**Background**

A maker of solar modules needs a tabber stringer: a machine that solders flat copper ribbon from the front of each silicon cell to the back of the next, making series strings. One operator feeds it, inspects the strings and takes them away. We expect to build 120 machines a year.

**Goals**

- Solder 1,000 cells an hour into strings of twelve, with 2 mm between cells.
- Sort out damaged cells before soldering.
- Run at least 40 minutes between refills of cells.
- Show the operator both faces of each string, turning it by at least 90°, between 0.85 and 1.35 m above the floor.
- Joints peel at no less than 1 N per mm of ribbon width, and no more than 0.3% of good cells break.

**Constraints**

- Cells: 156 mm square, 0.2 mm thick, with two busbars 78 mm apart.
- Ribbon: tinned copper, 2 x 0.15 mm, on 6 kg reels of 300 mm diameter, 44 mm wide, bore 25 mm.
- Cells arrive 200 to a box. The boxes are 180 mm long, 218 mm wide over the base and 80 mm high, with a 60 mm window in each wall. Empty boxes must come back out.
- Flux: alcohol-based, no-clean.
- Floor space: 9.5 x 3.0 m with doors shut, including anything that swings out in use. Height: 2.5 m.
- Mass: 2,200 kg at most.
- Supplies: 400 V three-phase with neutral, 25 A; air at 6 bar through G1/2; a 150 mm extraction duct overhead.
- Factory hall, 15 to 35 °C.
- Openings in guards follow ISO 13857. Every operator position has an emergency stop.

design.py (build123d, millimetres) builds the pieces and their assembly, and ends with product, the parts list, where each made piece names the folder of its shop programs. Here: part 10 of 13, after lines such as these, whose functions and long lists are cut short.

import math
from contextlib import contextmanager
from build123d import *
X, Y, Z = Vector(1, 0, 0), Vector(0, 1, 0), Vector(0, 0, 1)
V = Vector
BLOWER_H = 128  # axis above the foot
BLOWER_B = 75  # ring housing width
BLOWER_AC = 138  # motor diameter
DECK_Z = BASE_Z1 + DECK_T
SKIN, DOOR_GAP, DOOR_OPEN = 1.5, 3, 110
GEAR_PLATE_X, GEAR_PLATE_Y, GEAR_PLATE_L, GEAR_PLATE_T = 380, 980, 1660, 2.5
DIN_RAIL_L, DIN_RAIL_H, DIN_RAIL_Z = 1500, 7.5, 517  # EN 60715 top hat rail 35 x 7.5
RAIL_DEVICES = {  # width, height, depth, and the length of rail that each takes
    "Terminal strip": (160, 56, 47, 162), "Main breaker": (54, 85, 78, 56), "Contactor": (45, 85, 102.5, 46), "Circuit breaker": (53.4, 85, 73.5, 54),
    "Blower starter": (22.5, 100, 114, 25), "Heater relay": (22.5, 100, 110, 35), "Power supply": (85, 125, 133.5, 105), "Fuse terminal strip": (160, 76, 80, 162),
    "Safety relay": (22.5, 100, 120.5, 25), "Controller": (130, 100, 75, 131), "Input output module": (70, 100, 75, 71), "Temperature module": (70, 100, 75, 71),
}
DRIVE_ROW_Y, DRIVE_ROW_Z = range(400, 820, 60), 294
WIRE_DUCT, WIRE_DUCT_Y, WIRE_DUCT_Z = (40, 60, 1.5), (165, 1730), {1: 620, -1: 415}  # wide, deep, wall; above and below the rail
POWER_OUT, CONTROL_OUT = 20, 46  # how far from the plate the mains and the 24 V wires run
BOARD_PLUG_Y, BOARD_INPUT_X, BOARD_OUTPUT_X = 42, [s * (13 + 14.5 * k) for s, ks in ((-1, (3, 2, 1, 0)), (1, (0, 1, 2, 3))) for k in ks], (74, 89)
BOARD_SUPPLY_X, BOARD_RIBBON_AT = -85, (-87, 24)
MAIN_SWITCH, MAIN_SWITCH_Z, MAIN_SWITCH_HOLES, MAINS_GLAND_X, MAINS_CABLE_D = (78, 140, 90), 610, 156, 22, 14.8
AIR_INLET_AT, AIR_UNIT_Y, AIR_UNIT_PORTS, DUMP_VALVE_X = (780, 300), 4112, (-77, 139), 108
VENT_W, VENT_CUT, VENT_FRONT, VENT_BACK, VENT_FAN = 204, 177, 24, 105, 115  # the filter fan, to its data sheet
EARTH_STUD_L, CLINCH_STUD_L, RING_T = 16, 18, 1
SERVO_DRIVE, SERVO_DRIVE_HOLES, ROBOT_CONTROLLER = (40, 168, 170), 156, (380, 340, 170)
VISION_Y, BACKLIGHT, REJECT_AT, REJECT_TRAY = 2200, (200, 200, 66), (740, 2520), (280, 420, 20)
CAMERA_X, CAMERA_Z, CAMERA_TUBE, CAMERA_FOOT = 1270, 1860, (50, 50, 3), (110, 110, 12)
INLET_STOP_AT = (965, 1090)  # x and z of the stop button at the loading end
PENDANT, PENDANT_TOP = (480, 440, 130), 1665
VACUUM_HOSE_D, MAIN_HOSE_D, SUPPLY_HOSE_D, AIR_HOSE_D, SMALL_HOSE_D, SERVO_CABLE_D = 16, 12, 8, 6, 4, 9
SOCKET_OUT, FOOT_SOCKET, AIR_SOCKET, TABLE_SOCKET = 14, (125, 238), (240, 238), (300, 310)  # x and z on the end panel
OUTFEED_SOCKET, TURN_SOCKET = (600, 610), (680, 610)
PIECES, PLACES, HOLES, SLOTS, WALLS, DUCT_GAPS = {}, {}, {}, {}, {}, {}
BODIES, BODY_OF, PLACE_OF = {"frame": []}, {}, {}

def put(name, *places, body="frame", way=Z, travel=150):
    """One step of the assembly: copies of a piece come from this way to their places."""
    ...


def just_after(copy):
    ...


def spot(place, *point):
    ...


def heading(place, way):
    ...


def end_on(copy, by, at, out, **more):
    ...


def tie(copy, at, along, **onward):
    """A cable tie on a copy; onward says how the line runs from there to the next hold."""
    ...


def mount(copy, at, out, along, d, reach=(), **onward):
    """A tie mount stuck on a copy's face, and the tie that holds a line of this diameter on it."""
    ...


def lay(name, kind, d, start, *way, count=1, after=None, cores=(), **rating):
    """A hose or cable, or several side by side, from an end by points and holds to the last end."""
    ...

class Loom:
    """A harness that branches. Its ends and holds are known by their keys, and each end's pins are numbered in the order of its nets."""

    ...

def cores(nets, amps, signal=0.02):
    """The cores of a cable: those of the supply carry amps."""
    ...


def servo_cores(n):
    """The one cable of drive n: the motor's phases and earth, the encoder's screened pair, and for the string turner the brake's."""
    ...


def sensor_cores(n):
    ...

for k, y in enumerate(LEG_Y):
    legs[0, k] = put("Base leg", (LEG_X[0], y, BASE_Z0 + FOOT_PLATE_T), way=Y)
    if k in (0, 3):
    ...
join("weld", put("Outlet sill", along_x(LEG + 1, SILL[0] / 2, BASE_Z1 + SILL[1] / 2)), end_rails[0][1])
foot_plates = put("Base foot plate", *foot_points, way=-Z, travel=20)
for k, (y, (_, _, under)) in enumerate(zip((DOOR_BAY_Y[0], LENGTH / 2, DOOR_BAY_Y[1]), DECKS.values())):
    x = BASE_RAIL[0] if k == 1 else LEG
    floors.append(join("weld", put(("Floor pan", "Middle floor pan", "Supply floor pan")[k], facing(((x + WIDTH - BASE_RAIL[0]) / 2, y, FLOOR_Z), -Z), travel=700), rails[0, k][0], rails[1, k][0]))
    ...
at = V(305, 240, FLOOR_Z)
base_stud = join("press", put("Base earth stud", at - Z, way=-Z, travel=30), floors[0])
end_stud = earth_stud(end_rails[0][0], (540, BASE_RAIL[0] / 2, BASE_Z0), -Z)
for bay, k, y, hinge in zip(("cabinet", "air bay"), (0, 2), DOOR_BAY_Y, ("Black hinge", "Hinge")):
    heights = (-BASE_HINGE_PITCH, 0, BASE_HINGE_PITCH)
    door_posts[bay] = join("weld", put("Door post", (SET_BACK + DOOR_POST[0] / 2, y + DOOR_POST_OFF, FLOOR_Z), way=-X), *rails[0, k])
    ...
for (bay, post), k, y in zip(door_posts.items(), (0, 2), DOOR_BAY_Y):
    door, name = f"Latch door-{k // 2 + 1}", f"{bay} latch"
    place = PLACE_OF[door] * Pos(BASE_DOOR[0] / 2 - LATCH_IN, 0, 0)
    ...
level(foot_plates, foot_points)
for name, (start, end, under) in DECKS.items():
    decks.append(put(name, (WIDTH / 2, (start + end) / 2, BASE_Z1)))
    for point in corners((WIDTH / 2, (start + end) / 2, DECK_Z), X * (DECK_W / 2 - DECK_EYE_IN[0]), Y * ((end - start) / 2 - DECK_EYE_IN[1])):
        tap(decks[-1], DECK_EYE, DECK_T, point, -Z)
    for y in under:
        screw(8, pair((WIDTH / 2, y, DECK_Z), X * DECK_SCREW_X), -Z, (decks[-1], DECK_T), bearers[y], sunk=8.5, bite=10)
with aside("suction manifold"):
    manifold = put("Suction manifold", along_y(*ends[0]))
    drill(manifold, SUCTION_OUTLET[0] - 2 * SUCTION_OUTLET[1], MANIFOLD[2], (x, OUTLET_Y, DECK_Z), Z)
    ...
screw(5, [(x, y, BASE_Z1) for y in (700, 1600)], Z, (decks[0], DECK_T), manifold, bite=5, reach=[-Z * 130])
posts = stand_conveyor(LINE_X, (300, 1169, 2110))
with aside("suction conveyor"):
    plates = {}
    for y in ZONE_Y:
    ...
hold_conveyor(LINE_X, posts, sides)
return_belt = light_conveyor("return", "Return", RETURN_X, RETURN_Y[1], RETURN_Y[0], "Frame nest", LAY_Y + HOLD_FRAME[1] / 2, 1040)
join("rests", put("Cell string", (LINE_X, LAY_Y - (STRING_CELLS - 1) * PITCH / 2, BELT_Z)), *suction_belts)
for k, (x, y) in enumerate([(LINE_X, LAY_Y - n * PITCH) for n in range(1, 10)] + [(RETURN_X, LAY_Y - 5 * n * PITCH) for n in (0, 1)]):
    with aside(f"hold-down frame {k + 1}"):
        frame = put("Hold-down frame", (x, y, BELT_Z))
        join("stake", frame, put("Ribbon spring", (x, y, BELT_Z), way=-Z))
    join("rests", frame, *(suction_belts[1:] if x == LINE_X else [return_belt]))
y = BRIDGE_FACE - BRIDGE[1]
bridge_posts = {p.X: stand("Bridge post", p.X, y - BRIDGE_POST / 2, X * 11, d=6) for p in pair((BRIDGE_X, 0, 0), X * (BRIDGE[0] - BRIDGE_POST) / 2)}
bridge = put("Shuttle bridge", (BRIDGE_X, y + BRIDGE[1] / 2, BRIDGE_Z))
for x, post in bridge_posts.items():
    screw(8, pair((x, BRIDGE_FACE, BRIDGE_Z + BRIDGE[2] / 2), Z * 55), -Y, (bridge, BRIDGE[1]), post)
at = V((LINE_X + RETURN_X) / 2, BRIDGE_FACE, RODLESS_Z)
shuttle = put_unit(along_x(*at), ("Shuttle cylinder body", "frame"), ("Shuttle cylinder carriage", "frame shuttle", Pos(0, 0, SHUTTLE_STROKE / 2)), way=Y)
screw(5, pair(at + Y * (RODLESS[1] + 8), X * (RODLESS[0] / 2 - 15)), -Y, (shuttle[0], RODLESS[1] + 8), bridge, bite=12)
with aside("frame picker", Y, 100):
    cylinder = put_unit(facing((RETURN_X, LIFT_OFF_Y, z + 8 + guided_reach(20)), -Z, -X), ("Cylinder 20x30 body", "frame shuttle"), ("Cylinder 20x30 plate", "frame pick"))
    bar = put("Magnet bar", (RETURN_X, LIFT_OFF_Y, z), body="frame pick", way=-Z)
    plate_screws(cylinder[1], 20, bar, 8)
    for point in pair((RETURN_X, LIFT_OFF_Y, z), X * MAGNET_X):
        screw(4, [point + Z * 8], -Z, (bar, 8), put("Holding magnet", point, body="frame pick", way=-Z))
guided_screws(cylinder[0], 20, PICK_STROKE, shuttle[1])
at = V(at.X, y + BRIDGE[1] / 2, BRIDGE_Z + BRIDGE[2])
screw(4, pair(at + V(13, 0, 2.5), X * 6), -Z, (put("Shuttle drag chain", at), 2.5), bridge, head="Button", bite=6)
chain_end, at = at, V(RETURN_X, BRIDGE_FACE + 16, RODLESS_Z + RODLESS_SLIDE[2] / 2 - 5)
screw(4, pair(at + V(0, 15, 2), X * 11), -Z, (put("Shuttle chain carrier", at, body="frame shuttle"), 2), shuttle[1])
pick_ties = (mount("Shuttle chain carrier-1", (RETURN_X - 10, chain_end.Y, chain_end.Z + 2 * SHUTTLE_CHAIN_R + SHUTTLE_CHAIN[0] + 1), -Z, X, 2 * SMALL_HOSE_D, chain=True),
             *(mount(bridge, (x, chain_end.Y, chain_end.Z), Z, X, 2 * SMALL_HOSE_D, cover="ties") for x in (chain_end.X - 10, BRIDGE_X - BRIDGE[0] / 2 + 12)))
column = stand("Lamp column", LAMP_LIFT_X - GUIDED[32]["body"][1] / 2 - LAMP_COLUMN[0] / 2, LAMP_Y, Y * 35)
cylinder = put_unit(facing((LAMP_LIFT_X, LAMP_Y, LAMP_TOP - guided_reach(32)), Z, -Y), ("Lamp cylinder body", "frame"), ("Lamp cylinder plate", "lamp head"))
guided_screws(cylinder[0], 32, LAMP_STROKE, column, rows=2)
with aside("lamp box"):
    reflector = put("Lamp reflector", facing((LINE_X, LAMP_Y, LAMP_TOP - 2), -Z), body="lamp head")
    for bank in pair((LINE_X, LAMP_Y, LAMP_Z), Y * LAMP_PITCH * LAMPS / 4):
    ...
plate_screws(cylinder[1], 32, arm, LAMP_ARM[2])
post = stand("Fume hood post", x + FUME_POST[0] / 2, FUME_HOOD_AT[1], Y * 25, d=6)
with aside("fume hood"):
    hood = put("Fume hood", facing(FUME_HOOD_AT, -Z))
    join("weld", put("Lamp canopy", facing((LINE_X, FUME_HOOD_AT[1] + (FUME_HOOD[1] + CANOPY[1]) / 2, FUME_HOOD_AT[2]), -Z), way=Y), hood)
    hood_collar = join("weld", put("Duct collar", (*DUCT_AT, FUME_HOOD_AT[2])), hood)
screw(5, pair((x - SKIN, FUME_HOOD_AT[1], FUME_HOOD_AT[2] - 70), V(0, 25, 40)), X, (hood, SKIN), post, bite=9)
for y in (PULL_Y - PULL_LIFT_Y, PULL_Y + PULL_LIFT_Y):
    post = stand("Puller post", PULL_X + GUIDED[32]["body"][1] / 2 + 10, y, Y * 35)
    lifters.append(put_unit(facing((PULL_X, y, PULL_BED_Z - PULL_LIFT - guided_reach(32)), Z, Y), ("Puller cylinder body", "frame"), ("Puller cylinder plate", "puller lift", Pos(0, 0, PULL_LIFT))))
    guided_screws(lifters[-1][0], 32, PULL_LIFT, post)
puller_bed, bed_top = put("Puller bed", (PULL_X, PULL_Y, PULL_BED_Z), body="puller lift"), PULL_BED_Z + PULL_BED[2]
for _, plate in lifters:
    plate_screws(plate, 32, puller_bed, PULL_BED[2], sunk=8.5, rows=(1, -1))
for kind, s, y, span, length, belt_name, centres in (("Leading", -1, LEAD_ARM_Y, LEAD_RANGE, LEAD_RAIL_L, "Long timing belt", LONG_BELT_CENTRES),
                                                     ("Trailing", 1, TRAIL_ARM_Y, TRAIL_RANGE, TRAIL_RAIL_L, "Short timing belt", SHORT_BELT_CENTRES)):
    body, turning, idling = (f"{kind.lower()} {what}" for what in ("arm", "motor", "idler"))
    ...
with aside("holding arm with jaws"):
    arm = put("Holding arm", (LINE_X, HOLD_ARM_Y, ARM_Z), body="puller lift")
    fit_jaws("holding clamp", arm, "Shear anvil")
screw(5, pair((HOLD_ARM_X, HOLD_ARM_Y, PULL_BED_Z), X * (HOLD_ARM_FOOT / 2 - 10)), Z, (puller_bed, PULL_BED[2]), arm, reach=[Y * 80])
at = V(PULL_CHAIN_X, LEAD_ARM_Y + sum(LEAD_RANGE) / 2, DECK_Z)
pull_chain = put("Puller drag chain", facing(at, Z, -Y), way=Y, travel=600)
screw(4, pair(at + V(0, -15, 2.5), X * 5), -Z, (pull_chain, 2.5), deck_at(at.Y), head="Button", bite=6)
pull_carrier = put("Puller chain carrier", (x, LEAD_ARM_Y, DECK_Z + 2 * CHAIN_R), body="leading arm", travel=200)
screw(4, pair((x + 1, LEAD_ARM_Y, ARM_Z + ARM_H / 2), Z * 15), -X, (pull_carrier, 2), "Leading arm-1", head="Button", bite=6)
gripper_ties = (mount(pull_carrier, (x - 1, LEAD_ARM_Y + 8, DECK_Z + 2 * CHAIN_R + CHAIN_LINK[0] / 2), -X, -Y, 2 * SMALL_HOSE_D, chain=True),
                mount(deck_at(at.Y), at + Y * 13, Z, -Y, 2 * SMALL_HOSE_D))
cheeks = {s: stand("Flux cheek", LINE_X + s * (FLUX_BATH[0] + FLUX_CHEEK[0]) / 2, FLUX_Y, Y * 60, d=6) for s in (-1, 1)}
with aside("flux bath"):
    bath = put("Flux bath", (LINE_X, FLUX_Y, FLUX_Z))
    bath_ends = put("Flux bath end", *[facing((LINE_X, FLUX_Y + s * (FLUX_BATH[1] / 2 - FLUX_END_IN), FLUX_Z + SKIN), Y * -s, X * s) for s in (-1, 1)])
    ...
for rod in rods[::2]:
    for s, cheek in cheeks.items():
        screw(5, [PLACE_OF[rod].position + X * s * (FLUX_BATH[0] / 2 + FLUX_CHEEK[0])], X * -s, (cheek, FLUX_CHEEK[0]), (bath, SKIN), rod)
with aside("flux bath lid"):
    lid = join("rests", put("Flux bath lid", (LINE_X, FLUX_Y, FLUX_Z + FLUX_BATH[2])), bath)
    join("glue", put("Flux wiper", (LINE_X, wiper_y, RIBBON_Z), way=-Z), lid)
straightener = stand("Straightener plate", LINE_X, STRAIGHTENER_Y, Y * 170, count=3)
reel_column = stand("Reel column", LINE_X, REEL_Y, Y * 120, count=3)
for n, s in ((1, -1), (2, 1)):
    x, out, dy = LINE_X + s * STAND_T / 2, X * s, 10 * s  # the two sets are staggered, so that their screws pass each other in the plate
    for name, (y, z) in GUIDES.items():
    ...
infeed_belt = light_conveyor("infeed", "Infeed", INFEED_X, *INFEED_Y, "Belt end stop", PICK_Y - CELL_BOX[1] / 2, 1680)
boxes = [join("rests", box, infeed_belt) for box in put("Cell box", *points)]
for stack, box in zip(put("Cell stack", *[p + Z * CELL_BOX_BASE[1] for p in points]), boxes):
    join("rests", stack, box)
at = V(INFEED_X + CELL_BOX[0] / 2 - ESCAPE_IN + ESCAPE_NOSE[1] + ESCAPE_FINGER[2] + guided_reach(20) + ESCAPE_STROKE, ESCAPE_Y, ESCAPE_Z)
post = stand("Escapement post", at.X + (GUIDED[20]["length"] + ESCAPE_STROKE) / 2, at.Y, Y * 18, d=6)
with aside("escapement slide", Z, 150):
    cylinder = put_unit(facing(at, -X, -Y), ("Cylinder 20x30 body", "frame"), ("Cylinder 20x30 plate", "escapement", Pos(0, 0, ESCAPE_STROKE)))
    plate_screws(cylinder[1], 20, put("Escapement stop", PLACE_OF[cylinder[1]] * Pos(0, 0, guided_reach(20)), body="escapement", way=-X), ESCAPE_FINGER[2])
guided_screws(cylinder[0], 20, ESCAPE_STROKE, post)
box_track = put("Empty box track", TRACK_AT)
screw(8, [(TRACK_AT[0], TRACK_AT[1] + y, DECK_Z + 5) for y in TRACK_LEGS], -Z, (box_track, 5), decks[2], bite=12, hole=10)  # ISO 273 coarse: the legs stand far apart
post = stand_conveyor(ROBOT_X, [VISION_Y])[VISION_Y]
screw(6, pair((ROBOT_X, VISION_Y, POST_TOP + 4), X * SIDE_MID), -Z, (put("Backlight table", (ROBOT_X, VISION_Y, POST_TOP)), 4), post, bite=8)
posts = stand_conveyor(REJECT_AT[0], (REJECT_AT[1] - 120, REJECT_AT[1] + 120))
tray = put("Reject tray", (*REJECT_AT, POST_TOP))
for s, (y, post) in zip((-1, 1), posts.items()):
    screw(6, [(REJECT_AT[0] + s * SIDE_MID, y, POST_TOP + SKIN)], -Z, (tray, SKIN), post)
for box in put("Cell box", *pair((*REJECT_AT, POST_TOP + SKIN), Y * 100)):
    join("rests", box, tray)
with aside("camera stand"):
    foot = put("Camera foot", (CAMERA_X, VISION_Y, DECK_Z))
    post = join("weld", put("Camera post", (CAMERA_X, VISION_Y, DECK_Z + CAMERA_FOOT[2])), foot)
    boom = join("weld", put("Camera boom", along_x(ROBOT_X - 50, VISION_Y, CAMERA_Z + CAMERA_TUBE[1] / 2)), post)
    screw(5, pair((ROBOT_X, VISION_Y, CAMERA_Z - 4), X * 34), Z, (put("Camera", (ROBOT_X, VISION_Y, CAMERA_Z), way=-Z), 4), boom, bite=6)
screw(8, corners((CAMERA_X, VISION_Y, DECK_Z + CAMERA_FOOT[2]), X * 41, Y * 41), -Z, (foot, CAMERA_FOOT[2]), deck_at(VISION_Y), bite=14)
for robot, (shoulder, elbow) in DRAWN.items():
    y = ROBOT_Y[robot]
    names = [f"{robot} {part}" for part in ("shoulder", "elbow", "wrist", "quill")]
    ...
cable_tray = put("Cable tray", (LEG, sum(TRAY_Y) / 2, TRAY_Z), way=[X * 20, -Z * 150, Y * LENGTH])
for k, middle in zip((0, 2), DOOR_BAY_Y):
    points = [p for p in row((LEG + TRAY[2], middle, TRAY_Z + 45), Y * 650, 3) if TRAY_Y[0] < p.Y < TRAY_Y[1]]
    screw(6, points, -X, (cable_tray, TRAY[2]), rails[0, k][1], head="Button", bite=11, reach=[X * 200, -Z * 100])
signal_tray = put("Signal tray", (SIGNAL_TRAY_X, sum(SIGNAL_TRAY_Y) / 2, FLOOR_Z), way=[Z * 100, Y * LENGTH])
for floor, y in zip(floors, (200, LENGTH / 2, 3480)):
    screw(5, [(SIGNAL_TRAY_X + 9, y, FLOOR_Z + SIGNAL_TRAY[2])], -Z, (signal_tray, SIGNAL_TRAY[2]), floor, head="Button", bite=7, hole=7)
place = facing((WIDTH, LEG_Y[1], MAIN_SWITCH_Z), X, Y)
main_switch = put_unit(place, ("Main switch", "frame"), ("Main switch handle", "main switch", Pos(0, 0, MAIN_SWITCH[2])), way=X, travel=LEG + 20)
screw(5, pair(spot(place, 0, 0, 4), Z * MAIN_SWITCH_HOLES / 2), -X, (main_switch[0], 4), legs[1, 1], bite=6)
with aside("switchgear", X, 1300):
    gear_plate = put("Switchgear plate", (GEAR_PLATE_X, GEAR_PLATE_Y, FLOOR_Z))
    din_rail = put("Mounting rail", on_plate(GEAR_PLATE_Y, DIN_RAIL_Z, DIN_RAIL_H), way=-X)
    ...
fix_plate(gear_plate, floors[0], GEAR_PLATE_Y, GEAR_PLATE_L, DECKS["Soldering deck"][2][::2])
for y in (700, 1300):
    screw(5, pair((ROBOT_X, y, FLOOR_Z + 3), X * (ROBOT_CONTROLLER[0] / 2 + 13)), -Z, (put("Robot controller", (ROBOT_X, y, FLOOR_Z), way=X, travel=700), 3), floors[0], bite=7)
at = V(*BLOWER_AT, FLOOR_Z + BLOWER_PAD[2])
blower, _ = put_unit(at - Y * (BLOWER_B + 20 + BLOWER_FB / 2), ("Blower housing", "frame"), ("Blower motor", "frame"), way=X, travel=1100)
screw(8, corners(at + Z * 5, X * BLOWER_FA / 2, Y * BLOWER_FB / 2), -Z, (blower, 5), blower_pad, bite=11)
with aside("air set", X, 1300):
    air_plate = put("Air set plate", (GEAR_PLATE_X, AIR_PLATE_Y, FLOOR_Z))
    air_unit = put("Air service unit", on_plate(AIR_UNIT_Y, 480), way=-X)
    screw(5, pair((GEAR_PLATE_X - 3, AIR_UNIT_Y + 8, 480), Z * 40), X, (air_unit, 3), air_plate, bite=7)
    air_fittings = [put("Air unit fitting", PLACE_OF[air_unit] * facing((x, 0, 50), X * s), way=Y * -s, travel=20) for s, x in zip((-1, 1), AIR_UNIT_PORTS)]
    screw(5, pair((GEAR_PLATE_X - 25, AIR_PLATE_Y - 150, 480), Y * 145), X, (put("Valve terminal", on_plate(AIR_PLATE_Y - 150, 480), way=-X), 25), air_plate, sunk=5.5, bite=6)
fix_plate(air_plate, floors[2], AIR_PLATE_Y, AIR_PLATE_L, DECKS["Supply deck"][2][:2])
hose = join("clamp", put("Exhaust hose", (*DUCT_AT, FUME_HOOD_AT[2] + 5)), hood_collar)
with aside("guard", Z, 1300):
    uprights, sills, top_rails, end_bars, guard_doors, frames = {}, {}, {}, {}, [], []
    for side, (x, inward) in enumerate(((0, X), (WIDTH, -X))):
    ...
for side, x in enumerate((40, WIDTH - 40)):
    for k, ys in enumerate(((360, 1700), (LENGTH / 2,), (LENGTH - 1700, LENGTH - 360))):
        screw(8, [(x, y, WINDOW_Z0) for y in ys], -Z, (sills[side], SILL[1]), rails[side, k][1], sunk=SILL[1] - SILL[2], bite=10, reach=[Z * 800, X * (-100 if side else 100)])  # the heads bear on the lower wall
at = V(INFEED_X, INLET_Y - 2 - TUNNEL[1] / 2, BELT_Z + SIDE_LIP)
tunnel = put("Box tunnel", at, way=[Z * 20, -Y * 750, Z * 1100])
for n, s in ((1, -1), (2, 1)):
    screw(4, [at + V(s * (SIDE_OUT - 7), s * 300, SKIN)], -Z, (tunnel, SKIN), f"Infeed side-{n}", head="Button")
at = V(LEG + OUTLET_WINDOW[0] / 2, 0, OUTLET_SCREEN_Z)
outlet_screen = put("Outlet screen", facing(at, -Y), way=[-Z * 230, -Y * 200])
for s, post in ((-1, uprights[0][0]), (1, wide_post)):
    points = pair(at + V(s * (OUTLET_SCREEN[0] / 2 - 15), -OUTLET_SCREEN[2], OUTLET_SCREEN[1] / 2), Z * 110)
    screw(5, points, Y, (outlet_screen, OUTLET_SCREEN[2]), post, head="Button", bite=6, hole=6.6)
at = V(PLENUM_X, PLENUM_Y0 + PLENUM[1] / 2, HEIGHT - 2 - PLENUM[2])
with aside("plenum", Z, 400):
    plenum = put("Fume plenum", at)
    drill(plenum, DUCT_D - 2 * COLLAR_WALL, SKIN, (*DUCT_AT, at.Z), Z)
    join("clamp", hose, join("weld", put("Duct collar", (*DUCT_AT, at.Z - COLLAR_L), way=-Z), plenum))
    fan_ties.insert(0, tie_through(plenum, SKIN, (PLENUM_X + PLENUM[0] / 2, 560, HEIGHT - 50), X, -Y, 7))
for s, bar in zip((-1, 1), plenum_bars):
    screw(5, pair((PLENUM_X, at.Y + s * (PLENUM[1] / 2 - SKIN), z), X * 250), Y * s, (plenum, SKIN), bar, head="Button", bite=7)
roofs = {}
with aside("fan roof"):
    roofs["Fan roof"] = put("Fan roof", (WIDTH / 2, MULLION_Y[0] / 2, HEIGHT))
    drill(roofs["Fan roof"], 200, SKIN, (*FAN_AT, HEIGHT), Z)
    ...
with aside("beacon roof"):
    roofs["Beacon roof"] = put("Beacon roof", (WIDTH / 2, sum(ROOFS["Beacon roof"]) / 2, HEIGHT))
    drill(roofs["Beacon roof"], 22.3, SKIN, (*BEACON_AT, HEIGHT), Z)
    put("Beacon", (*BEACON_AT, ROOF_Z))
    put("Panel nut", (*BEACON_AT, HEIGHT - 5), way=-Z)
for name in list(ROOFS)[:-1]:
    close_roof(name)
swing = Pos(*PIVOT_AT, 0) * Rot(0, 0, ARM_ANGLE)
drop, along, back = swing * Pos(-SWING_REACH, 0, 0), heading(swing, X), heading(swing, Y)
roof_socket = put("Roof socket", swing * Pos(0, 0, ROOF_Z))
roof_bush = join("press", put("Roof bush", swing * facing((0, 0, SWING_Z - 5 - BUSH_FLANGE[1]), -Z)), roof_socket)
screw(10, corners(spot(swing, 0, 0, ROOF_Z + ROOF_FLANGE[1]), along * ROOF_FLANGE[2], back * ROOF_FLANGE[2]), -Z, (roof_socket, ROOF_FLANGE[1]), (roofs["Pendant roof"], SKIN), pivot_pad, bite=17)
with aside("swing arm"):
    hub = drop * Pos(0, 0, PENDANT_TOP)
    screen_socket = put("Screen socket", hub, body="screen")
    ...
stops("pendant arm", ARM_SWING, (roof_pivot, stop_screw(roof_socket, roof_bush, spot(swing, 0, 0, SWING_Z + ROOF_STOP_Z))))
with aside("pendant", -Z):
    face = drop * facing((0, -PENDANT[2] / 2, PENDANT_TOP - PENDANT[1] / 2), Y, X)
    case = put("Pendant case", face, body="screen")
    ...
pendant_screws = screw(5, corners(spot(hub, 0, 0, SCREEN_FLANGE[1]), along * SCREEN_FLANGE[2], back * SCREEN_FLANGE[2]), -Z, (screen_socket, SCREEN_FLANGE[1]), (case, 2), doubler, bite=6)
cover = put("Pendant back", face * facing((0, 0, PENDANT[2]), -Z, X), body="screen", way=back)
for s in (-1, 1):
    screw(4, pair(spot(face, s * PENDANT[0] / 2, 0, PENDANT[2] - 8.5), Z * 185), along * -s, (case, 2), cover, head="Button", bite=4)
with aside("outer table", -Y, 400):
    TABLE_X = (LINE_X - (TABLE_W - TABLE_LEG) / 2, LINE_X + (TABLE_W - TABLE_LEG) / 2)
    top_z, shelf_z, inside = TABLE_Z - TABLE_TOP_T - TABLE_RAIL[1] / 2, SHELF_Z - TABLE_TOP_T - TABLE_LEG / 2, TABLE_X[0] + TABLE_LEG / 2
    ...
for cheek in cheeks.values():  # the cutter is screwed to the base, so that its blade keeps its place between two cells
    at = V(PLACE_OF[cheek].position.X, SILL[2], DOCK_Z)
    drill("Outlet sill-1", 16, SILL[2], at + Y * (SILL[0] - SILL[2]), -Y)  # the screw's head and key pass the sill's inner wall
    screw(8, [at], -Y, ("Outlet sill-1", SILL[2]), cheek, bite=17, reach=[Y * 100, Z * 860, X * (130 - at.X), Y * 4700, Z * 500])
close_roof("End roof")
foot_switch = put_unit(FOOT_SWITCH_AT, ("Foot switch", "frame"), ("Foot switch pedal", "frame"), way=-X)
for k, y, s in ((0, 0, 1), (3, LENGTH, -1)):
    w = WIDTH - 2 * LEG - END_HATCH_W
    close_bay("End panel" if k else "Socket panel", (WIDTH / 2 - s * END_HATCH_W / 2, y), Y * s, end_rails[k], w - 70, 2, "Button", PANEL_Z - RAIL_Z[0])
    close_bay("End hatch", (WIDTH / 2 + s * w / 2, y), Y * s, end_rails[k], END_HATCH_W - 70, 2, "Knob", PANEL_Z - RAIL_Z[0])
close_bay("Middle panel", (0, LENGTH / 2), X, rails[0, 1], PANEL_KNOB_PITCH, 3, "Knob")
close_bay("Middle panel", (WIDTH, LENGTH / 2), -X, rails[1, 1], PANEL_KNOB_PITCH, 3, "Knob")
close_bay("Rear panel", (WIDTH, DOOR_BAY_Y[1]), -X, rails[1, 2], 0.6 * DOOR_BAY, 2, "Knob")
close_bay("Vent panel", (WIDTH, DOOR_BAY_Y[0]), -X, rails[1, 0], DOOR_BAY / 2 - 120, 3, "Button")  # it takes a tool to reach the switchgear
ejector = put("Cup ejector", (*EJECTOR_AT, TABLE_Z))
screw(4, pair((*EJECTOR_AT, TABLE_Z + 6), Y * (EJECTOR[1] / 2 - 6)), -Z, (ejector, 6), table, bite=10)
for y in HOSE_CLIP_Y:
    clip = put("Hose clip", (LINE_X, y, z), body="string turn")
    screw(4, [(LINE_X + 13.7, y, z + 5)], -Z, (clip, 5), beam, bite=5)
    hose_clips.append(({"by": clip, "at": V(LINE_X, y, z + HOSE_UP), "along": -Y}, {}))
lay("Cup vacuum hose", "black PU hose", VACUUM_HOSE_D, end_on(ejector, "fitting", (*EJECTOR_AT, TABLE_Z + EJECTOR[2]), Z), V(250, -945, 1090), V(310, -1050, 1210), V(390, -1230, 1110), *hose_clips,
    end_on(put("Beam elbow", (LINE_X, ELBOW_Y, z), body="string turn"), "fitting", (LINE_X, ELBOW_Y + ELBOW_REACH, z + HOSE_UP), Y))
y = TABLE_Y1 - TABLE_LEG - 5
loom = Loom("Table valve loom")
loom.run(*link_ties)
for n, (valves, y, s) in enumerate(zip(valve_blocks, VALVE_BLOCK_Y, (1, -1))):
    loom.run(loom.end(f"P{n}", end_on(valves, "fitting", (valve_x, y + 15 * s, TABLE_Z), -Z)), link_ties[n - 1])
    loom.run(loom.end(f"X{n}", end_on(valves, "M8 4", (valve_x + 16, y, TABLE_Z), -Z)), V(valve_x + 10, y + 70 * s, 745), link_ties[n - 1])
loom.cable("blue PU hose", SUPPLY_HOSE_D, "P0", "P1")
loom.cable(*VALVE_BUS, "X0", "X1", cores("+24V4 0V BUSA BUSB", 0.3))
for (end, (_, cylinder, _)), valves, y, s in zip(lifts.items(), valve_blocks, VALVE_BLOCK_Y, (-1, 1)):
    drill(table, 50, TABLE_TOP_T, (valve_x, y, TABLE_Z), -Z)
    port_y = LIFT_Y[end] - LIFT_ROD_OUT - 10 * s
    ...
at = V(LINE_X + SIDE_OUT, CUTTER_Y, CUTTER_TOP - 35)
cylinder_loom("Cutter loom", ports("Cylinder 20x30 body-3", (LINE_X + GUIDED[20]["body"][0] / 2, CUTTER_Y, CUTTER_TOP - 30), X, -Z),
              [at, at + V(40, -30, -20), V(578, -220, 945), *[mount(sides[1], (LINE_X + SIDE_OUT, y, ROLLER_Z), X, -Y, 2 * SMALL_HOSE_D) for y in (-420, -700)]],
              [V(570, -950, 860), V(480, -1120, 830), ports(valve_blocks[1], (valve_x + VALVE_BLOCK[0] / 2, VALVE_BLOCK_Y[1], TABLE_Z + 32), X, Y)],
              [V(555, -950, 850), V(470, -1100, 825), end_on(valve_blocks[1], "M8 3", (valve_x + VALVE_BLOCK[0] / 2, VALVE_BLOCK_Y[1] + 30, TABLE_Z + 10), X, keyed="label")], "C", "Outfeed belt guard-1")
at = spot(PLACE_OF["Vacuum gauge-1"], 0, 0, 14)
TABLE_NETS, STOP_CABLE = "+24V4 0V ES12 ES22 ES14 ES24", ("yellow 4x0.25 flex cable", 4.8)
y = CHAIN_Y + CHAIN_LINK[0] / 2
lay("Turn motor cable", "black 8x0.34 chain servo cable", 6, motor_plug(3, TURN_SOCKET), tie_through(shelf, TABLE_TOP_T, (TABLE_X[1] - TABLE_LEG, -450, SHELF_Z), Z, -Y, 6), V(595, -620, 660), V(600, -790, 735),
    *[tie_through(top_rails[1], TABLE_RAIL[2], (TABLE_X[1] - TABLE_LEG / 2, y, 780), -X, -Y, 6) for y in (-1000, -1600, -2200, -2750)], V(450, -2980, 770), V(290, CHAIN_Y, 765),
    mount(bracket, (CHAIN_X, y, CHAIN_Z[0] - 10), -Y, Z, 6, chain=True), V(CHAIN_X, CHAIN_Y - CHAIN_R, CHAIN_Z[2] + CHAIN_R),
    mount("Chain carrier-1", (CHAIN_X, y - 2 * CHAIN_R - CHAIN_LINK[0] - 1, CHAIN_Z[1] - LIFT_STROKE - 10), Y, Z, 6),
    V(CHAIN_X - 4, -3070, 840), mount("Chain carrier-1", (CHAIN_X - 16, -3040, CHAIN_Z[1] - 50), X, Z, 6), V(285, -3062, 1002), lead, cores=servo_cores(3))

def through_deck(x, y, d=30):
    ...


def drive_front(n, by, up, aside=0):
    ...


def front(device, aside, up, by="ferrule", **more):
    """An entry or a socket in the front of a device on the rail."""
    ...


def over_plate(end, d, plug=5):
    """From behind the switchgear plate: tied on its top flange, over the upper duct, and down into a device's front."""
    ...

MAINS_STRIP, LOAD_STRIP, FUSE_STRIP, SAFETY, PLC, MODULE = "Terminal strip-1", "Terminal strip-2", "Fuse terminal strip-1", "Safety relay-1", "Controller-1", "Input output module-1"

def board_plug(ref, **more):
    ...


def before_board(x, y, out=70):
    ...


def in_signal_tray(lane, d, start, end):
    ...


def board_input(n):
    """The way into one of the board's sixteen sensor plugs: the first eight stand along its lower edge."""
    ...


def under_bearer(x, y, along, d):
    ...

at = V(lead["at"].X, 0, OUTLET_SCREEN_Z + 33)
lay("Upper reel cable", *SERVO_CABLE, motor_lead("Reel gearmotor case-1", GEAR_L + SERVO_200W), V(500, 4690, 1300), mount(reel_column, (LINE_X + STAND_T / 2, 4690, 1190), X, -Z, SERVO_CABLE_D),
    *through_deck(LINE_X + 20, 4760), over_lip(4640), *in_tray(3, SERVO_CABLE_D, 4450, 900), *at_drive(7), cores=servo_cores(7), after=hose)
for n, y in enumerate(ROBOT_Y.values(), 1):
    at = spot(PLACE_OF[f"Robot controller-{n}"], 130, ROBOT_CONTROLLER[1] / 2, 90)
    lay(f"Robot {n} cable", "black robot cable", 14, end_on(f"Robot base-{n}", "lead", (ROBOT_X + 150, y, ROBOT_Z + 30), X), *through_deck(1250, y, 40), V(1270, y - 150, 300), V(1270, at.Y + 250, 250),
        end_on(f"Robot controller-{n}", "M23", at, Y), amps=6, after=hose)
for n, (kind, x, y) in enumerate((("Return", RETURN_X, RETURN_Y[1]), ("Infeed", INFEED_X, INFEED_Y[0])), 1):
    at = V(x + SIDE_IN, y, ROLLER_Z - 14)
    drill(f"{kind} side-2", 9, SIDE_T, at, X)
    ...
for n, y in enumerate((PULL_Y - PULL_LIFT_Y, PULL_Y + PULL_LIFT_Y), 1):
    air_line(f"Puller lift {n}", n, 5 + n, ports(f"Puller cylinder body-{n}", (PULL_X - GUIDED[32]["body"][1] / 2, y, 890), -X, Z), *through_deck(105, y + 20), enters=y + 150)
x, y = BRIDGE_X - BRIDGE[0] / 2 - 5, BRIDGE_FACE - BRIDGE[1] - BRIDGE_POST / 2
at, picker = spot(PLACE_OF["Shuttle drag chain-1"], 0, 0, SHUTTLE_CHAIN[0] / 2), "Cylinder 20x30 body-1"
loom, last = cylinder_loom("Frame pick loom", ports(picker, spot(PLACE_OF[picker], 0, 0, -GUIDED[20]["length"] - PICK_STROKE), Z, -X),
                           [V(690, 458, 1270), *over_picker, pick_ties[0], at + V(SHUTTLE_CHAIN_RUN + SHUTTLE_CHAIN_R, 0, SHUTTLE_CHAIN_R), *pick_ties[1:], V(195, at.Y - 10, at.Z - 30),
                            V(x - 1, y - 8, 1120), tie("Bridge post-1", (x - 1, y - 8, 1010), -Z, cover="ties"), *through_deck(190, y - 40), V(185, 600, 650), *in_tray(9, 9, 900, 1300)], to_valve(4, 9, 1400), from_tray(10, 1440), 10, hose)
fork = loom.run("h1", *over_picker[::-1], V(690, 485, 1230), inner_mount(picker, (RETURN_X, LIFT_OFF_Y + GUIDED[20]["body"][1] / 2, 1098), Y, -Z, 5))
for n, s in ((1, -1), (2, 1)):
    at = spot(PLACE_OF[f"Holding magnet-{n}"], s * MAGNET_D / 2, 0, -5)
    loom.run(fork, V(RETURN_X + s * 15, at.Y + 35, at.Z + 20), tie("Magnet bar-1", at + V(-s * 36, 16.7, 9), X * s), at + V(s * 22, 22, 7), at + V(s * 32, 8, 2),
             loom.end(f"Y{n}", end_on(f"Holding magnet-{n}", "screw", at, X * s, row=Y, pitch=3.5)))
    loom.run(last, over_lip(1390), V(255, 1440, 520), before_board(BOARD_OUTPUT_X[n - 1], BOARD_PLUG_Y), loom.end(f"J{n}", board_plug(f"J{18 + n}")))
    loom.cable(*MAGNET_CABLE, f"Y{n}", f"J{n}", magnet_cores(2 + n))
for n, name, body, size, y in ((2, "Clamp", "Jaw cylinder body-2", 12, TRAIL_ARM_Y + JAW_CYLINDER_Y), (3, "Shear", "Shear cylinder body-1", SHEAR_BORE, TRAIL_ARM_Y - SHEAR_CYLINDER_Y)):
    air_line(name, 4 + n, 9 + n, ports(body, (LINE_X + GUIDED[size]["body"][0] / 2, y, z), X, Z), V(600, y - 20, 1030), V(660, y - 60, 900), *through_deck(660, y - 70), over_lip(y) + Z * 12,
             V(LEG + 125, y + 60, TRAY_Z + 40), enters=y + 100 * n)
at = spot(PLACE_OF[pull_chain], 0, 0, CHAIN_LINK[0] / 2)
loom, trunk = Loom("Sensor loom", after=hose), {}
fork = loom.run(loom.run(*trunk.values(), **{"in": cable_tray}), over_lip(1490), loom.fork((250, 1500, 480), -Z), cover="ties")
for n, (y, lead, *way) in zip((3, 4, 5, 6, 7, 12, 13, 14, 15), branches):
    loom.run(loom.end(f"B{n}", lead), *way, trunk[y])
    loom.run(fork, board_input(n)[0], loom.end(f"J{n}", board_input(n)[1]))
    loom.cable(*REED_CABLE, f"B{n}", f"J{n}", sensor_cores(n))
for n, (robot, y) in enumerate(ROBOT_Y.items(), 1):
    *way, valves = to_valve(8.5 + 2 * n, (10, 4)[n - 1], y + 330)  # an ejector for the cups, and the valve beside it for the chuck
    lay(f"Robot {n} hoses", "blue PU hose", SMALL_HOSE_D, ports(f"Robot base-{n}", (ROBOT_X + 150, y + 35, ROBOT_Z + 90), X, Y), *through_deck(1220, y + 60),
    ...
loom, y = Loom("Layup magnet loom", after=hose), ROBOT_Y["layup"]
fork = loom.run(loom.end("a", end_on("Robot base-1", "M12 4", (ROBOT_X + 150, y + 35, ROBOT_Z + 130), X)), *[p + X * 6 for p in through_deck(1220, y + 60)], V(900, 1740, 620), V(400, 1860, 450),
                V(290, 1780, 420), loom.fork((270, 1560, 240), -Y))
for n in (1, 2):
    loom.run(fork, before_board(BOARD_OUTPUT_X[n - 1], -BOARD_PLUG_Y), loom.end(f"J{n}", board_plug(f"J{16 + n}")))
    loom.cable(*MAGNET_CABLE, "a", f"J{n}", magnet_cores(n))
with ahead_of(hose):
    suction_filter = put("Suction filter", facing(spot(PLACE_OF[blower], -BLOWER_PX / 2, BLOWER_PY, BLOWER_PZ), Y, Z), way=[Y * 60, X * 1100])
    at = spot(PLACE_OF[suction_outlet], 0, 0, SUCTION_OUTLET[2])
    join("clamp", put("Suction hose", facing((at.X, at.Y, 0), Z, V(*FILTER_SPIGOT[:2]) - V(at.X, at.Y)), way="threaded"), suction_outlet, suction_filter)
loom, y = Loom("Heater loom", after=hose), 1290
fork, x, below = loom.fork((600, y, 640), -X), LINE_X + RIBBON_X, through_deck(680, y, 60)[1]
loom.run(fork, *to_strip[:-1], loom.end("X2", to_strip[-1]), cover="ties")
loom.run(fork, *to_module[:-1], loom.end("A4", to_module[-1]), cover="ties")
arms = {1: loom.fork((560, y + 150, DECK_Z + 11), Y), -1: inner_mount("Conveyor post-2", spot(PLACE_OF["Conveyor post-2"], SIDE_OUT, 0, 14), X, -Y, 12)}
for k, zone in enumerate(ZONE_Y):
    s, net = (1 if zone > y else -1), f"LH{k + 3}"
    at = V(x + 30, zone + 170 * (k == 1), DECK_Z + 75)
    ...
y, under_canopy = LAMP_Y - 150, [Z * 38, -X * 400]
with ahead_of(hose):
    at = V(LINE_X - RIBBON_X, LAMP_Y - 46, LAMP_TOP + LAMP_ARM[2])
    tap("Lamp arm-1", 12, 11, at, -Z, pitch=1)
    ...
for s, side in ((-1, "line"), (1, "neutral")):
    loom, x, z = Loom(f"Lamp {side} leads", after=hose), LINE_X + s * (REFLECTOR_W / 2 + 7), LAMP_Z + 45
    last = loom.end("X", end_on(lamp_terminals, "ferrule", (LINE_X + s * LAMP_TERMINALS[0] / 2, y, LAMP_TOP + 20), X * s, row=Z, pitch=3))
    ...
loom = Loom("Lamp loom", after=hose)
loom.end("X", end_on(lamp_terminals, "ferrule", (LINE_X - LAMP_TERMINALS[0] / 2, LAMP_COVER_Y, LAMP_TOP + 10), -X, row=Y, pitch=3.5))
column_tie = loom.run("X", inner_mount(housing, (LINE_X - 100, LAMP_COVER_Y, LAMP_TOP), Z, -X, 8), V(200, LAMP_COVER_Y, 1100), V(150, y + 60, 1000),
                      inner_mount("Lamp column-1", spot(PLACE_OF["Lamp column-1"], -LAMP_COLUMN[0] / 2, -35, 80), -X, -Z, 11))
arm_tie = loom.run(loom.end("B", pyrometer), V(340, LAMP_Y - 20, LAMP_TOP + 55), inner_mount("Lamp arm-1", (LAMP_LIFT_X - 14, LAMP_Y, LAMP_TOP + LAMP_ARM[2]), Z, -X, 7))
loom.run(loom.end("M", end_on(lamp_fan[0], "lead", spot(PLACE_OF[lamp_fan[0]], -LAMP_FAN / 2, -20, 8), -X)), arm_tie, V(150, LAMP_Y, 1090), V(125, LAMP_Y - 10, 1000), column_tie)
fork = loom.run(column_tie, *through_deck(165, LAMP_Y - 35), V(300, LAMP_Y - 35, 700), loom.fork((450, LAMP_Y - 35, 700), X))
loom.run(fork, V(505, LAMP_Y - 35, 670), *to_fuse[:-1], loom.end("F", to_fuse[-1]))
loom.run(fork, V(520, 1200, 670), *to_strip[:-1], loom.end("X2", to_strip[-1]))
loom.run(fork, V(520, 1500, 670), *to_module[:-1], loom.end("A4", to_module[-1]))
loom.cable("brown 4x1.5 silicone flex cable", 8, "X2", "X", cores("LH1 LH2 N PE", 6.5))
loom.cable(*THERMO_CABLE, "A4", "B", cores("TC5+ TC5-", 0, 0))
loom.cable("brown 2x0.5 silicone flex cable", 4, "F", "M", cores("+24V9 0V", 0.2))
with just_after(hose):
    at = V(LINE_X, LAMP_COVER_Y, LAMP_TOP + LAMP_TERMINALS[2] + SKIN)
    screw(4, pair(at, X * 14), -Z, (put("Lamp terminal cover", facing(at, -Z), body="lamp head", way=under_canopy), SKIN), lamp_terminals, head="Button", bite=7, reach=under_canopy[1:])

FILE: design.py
# ---- The switchgear's own wiring: single wires with ferrules, dressed in the ducts
def edge(device, side, out, aside=0, pitch=5.2):
    """A row of terminals on the top (1) or bottom (-1) of a device on the rail."""
    high = RAIL_DEVICES[device.rpartition("-")[0]][1]
    return end_on(device, "ferrule", spot(PLACE_OF[device], -aside, side * high / 2, out - DIN_RAIL_H), Z * side, row=Y, pitch=pitch)


def drive_top(n, out):
    return end_on(f"Servo drive-{n}", "ferrule", (GEAR_PLATE_X - out, DRIVE_ROW_Y[n - 1], DRIVE_ROW_Z + SERVO_DRIVE[1] / 2 - 12), Z, row=Y, pitch=7.5)


def open_duct(duct, at, wide):
    x, y, _ = spot(PLACE_OF[duct].inverse(), at)
    DUCT_GAPS.setdefault(duct.rpartition("-")[0], []).append((round(x, 1), math.copysign(1, y), wide))


def dress(loom, side, ends, onward=False):
    """A trunk in the duct above or below the rail, with a branch to each end; if it goes onward, it does so from the fork that is returned."""
    branches = sorted(ends.items(), key=lambda item: item[1]["at"].Y)
    trunk, last = [], -math.inf
    for n, (key, end) in enumerate(branches):
        at = V(end["at"].X, end["at"].Y, WIRE_DUCT_Z[side])
        open_duct(ducts[side], end["at"], 16 + 1.5 * end["pitch"])
        loom.end(key, end)
        if n == len(branches) - 1:
            trunk += [at, key]
        elif n == 0 and not onward:
            trunk += [key, at]
        else:
            if at.Y - last > 14:
                trunk, last = trunk + [loom.fork(at, Y)], at.Y
            loom.run(trunk[-1], at - end["out"] * (WIRE_DUCT[0] / 2), key, dressed=True)
    loom.run(*trunk, dressed=True)
    return trunk[0]


DRIVE_KEYS, RELAY_KEYS = [f"T{n}" for n in range(1, 8)], [f"V{n}" for n in range(1, 7)]
POLES = {"S": ("Main breaker-1", 17.5), **{f"K{n}": (f"Contactor-{n}", 13) for n in (1, 2)}, **{f"Q{n}": (f"Circuit breaker-{n}", 17.8) for n in range(1, 5)}, "M": ("Blower starter-1", 5.2),
         **{key: (f"Heater relay-{key[1]}", 5.2) for key in RELAY_KEYS}}
loom = Loom("Mains loom", after=board)
above = dress(loom, 1, {"X1a": edge(MAINS_STRIP, 1, POWER_OUT, -45, 8.2), "G": edge("Power supply-1", 1, POWER_OUT, pitch=7.5), "X2a": edge(LOAD_STRIP, 1, POWER_OUT, 60),
                        **{key + "in": edge(device, 1, POWER_OUT, pitch=pitch) for key, (device, pitch) in POLES.items()}}, onward=True)
below = dress(loom, -1, {"X1b": edge(MAINS_STRIP, -1, POWER_OUT, -10, 8.2), "X1c": edge(MAINS_STRIP, -1, POWER_OUT, 40), "X2b": edge(LOAD_STRIP, -1, POWER_OUT, -50),
                         "X2c": edge(LOAD_STRIP, -1, POWER_OUT, 10), "X2d": edge(LOAD_STRIP, -1, POWER_OUT, 60, 8.2), **{key: drive_top(int(key[1]), POWER_OUT) for key in DRIVE_KEYS},
                         **{key: edge(device, -1, POWER_OUT, pitch=pitch) for key, (device, pitch) in POLES.items()}}, onward=True)
bends = [V(GEAR_PLATE_X - POWER_OUT, WIRE_DUCT_Y[0] + WIRE_DUCT[0] / 2, z) for z in WIRE_DUCT_Z.values()]
loom.run(above, *bends, below, dressed=True)
for side in WIRE_DUCT_Z:
    open_duct(ducts[side], V(GEAR_PLATE_X, WIRE_DUCT_Y[0] + 27, DIN_RAIL_Z), 50)
loom.wire("L1 L2 L3", 10, 20, "X1a", "Sin")
loom.wire("5L1 5L2 5L3", 6, 15, "S", "K1in")  # drives and heaters lie behind both contactors
loom.wire("5L1 5L2 5L3", 4, 8, "S", "Q2in", "Q4in")
loom.wire("6L1 6L2 6L3", 6, 15, "K1", "K2in")
loom.wire("7L1 7L2 7L3", 6, 15, "K2", "Q1in")
loom.wire("7L1 7L2 7L3", 4, 10, "Q1in", "Q3in")
loom.wire("N PE", 6, 6, "X1b", "X2d")
for phase in (1, 2, 3):
    loom.wire(f"1L{phase}", 1.5, 5, "Q1", *DRIVE_KEYS[phase - 1::3])
    loom.wire(f"3L{phase}", 2.5, 10, "Q3", *[key + "in" for key in RELAY_KEYS[phase - 1::3]])
loom.wire("N PE", 1.5, 3, "X1c", *DRIVE_KEYS)
for n, key in enumerate(RELAY_KEYS, 1):  # two banks of lamps, then the four heated plates
    loom.wire(f"LH{n}", 1.5, 6.5 if n < 3 else 3.5, key, "X2c")
loom.wire("2L2 2L3", 1.5, 5.2, "Q2", "X2b")
loom.wire("4L1 4L2 4L3", 1.5, 3.6, "Q4", "Min")
loom.wire("4L1", 1.5, 2.4, "Min", "G")
loom.wire("N PE", 1.5, 2.4, "X2a", "G")
loom.wire("4L2", 1.5, 0.3, "Q4", "X2b")
loom.wire("LU LV LW", 1.5, 1.2, "M", "X2b")

loom = Loom("Upper control loom", after=board)
dress(loom, 1, {"X3a": edge(FUSE_STRIP, 1, CONTROL_OUT, -35), "X3b": edge(FUSE_STRIP, 1, CONTROL_OUT, 35), "A1": edge(SAFETY, 1, CONTROL_OUT, pitch=2.5), "A2": edge(PLC, 1, CONTROL_OUT, pitch=3.5),
                "A3": edge(MODULE, 1, CONTROL_OUT), "A4": edge("Temperature module-1", 1, CONTROL_OUT)})
loom.wire("+24V1 0V", 0.75, 1.5, "X3b", "A1", "A2", "A3", "A4")
loom.wire("ES11 ES15 ES21 ES25 RESET", 0.5, 0.03, "X3a", "A1")  # both channels pass the four stop buttons in turn: pendant, cutter, turner, inlet
loom.wire("START HALT", 0.5, 0.01, "X3a", "A2")
loom.wire("BEACON RUN1 RUN2", 0.5, 0.1, "A2", "X3b")
loom.wire("SAFE", 0.5, 0.01, "A1", "A2")

loom = Loom("Lower control loom", after=board)
dress(loom, -1, {"G": edge("Power supply-1", -1, CONTROL_OUT, pitch=7.5), "X3c": edge(FUSE_STRIP, -1, CONTROL_OUT, -60, 6.2), "A1": edge(SAFETY, -1, CONTROL_OUT, pitch=3),
                 "A2": edge(PLC, -1, CONTROL_OUT), "A3": edge(MODULE, -1, CONTROL_OUT, 25), "A4": edge("Temperature module-1", -1, CONTROL_OUT, pitch=3.5),
                 **{key: drive_top(int(key[1]), CONTROL_OUT) for key in DRIVE_KEYS}, **{key: edge(POLES[key][0], -1, CONTROL_OUT) for key in ("K1", "K2", "M", *RELAY_KEYS)}})
loom.wire("+24V 0V", 4, 12, "G", "X3c")
loom.wire("COIL", 0.5, 0.5, "A1", "K2", "K1")
loom.wire("STO1 STO2", 0.5, 0.1, "A1", *DRIVE_KEYS[::-1])
loom.wire("+24V2", 0.75, 1, "A1", "A3")  # the valves' supply drops with the safety relay
for net, a, b in (("FEED1", "A1", "K1"), ("FEED2", "K1", "K2"), ("FEED3", "K2", "A1")):  # the contactors' mirror contacts, in series
    loom.wire(net, 0.5, 0.02, a, b)
loom.wire("BLOW", 0.5, 0.02, "A2", "M")
for n, key in enumerate(RELAY_KEYS, 1):
    loom.wire(f"HEAT{n}", 0.5, 0.02, "A4", key)
loom.wire("0V", 0.5, 0.7, "X3c", *RELAY_KEYS[::-1], "M", "K2", "K1", *DRIVE_KEYS)

BUS = ("green Cat6 flex cable", 5.5)
lay("Drive bus cable", *BUS, front(PLC, -55, -15, "RJ45"), V(225, 1430, 440), mount(ducts[-1], (GEAR_PLATE_X - WIRE_DUCT[1], 1150, WIRE_DUCT_Z[-1]), -X, -Y, BUS[1]),
    V(140, 850, 300), drive_front(7, "RJ45", -10), amps=0.1, after=board)
for n in range(7, 1, -1):
    lay(f"Drive {n} patch cable", "green slim Cat6 flex cable", 4, drive_front(n, "RJ45", -35), V(145, DRIVE_ROW_Y[n - 1] - 30, DRIVE_ROW_Z - 22), drive_front(n - 1, "RJ45", -10), amps=0.1, after=board)


SENSOR_CABLE = ("grey 3x0.25 flex cable", 4.4)
lay("Board supply cable", "grey 2x0.75 flex cable", 5.4, front(FUSE_STRIP, 70, -12), V(250, 1425, 450), before_board(BOARD_SUPPLY_X + 20, -BOARD_PLUG_Y + 25, 90), board_plug("J21"),
    cores=[("+24V3>VIN", "brown", 1.5), ("0V>GND", "blue", 1.5)], after=board)
loom = Loom("Board ribbon", after=board)
y = before_board(*BOARD_RIBBON_AT).Y
loom.run(loom.end("a", board_plug("J22", exit=Z)), V(355, y, 360), V(296, y, 385), loom.end("b", front(MODULE, y - PLACE_OF[MODULE].position.Y, -18, "IDC 26", exit=-Z)), dressed=True)
loom.entry["cables"].append({"kind": "ribbon 26-way", "from": "a", "to": "b", "amps": 0.01})

# ---- Mains in, and out to the units in the base
MAINS_CABLE = ("black 5x6 flex cable", MAINS_CABLE_D)


def mains_cores(mark=""):
    return [(f"{mark}L1", "brown", 20), (f"{mark}L2", "black", 20), (f"{mark}L3", "grey", 20), ("N", "blue", 6), ("PE", "green-yellow", 0)]


place = PLACE_OF[main_switch[0]]
at = spot(place, MAINS_GLAND_X, -MAIN_SWITCH[1] / 2 - 24, MAIN_SWITCH[2] / 2)
lay("Mains cable", *MAINS_CABLE, {"by": "open", "at": at - Z * 200, "out": Z}, end_on(main_switch[0], "lead", at, -Z), cores=mains_cores("9"), after=hose)
lay("Main switch cable", *MAINS_CABLE, end_on(main_switch[0], "lead", place.position, -X), place.position - X * 130, under_bearer(1120, 1760, -Y, MAINS_CABLE_D), under_bearer(1120, 1000, -Y, MAINS_CABLE_D),
    V(1050, 430, 660), under_bearer(680, 200, -X, MAINS_CABLE_D), *over_plate(front(MAINS_STRIP, -27, 0, pitch=8.2), MAINS_CABLE_D), cores=mains_cores(), after=hose)
lay("Inlet stop cable", *STOP_CABLE, inlet_stop, V(INLET_STOP_AT[0], 5110, 1030), *through_deck(INLET_STOP_AT[0], 5090, 20),
    *[under_bearer(INLET_STOP_AT[0], y, -Y, STOP_CABLE[1]) for y in (5000, 4200, 3400, 3080, 2040, 1760)], V(760, 1420, 670),
    *over_plate(front(FUSE_STRIP, -18, -12, pitch=3.5), STOP_CABLE[1], 25), cores=cores("ES14 ES15 ES24 ES25", 0), after=tunnel)
for n, across in ((1, -50), (2, -14)):
    at = spot(PLACE_OF[f"Robot controller-{n}"], -ROBOT_CONTROLLER[0] / 2, -110, 120)
    lay(f"Robot {n} mains cable", "black 3x1.5 flex cable", 7, end_on(f"Robot controller-{n}", "C13", at, -X, row=Y), at + V(-170, 0, 60), *over_plate(front(LOAD_STRIP, across, 8), 7),
        cores=cores(f"2L{n + 1} N PE", 5.2), after=hose)
at = spot(PLACE_OF[blower], -BLOWER_AC / 4, BLOWER_B + 69, BLOWER_H + 85)
lay("Blower cable", "black 4x1.5 flex cable", 8, end_on("Blower motor-1", "lead", at, -X), at + V(-110, -60, 70), under_bearer(480, 2040, -Y, 8), V(520, 1250, 610),
    *over_plate(front(LOAD_STRIP, 6, 8), 8), cores=cores("LU LV LW PE", 1.2), after=hose)
at = spot(PLACE_OF["Cabinet filter fan-1"], 0, VENT_FAN / 2 + 3, -VENT_BACK)
lay("Cabinet fan cable", "grey 3x1.5 flex cable", 7, end_on("Cabinet filter fan-1", "pluggable 5.08 3", at, -X, row=Y), at + V(-70, -40, 90), V(1050, 850, 600), under_bearer(900, 1000, -X, 7), V(600, 1046, 660),
    *over_plate(front(LOAD_STRIP, -32, 8), 7), cores=cores("4L2 N PE", 0.1), after=hose)


def on_stud(stud, way):
    """A ring terminal on an earth stud, and its nut."""
    out = heading(PLACE_OF[stud], Z)
    put("Earth nut", PLACE_OF[stud] * Pos(0, 0, 1 + RING_T), way=out, travel=EARTH_STUD_L)
    return end_on(stud, "ring M6", spot(PLACE_OF[stud], 0, 0, 1), way, row=out)


def bond(name, start, *way, after):
    loom = Loom(name, after)
    loom.run(loom.end("a", start), *way[:-1], loom.end("b", way[-1]))
    loom.wire("PE", 6, 0, "a", "b")


with just_after(hose):
    bond("Base earth wire", on_stud(base_stud, Y), V(305, 320, 230), V(295, 335, 440), front(MAINS_STRIP, 20, -8), after=hose)
bond("Guard earth wire", on_stud(guard_stud, -X), V(1282, 100, 860), V(1283, 120, DECK_Z), V(1200, 130, 640), under_bearer(800, 200, -X, 5), V(400, 110, 620), V(300, 110, 600), V(270, 300, 570),
     front(MAINS_STRIP, 20, 8), after=roofs["Pendant roof"])
bond("Table earth wire", on_stud(table_stud, X), V(530, -50, 85), on_stud(end_stud, -Y), after="Socket panel-1")

# ---- Air from the inlet through the service unit to the valves, and on to the table
terminal = PLACE_OF["Valve terminal-1"]
inlet, outlet = (end_on(fitting, "fitting", spot(PLACE_OF[fitting], 0, 0, 20), heading(PLACE_OF[fitting], Z)) for fitting in air_fittings)
lay("Air inlet hose", "blue PU hose", MAIN_HOSE_D, end_on("Air inlet-1", "fitting", spot(PLACE_OF["Air inlet-1"], 0, 0, 14), -Y), V(560, 4700, 300), inlet)
lay("Valve supply hose", "blue PU hose", MAIN_HOSE_D, outlet, end_on("Valve terminal-1", "fitting", spot(terminal, -155, 0, 14), Y), after=hose)
lay("Table feed hose", "blue PU hose", SUPPLY_HOSE_D, end_on("Valve terminal-1", "fitting", spot(terminal, 155, -35, 14), -Y), V(260, 3280, 330), *in_signal_tray(0, SUPPLY_HOSE_D, 3000, 330),
    end_on("Air bulkhead-1", "fitting", (AIR_SOCKET[0], SOCKET_OUT - SKIN, AIR_SOCKET[1]), Y), after=hose)
lay("Valve cable", "grey 16x0.25 flex cable", 8.3, end_on("Valve terminal-1", "D-sub 25", spot(terminal, 155, 20, 14), -Y, row=Z), V(280, 3260, 400), *in_signal_tray(1, 8.3, 2950, 1950), V(170, 1680, 400),
    front(MODULE, 0, 12, "D-sub 25"), amps=0.6, after=hose)
lay("Pressure switch cable", *SENSOR_CABLE, end_on(air_unit, "M8 3", spot(PLACE_OF[air_unit], -42, -30, 50), -Z), V(340, 4120, 350), mount(air_plate, (GEAR_PLATE_X, 3850, 320), -X, -Y, SENSOR_CABLE[1]), V(200, 3600, 260),
    *in_signal_tray(2, SENSOR_CABLE[1], 3400, 1850), *board_input(1),
    cores=sensor_cores(1), after=hose)
lay("Dump valve cable", *SENSOR_CABLE, end_on(air_unit, "M12 4", spot(PLACE_OF[air_unit], DUMP_VALVE_X, 55, 70), -X), V(200, 3950, 450), V(170, 3620, 250), *in_signal_tray(5.5, SENSOR_CABLE[1], 3400, 1750),
    V(180, 1500, 400), front(SAFETY, 0, 0), cores=cores("DUMP 0V", 0.1, 0.1), after=hose)

# ---- From the sockets in the end panel
lay("Foot switch link", *SENSOR_CABLE, end_on("Foot switch socket-1", "lead", (FOOT_SOCKET[0], SOCKET_OUT - SKIN, FOOT_SOCKET[1]), Y), *in_signal_tray(2, SENSOR_CABLE[1], 300, 1250), *board_input(8),
    cores=sensor_cores(8), after="Foot switch socket-1")
for n, (x, z) in ((2, OUTFEED_SOCKET), (3, TURN_SOCKET)):
    lay(f"Drive {n} link", f"black {len(servo_cores(n))}x0.75 flex servo cable", SERVO_CABLE_D, end_on(f"Table socket-{n}", "lead", (x, SOCKET_OUT - SKIN, z), Y), V(x - 70, 60 + 15 * n, z - 25 * n),
        V(200, 150, 330), in_signal_tray(3.5 + 1.1 * n, SERVO_CABLE_D, 150, 300)[1], V(115, DRIVE_ROW_Y[n - 1] - 25, DRIVE_ROW_Z - 10), drive_front(n, "ferrule", 40), cores=servo_cores(n), after=hose)
loom = Loom("Table link loom", after=hose)
fork = loom.run(loom.end("X", end_on("Table socket-1", "lead", (TABLE_SOCKET[0], SOCKET_OUT - SKIN, TABLE_SOCKET[1]), Y)), *in_signal_tray(4, 10, 330, 1150))
loom.run(fork, V(200, 1275, 400), loom.end("X3", front(FUSE_STRIP, -66, -12, pitch=3.5)))
loom.run(fork, V(190, 1440, 380), loom.end("A2", front(PLC, -30, -15, "RJ45")))
loom.cable("grey 6x0.5 flex cable", 6.7, "X3", "X", cores(TABLE_NETS, 1))
loom.cable(*BUS, "A2", "X", amps=0.1)

# ---- What comes down the camera post: pendant, door switches and beacon, camera; the backlight's cable joins under the deck
POST_HOLE, CAMERA_HOLE = (1290, 2310), (1270, 2105)


def on_post(out, d, *heights):
    return [tie("Camera post-1", V(CAMERA_X, VISION_Y, z) + out * ((CAMERA_TUBE[0] + d) / 2 + 0.3), -Z) for z in heights]


def under_deck(x, d):
    return under_bearer(x, 1760, V(-1, -1, 0).normalized(), d)


case, panel, hub, along, back = "Pendant case-1", "Touch panel-1", PLACE_OF[screen_socket], heading(swing, X), heading(swing, Y)
face = PLACE_OF[case]
loom = Loom("Pendant loom", after=pendant_screws[0])
fork = loom.hold(mount(case, spot(face, PENDANT[0] / 2 - 2, -80, 95), -along, Z, 14))
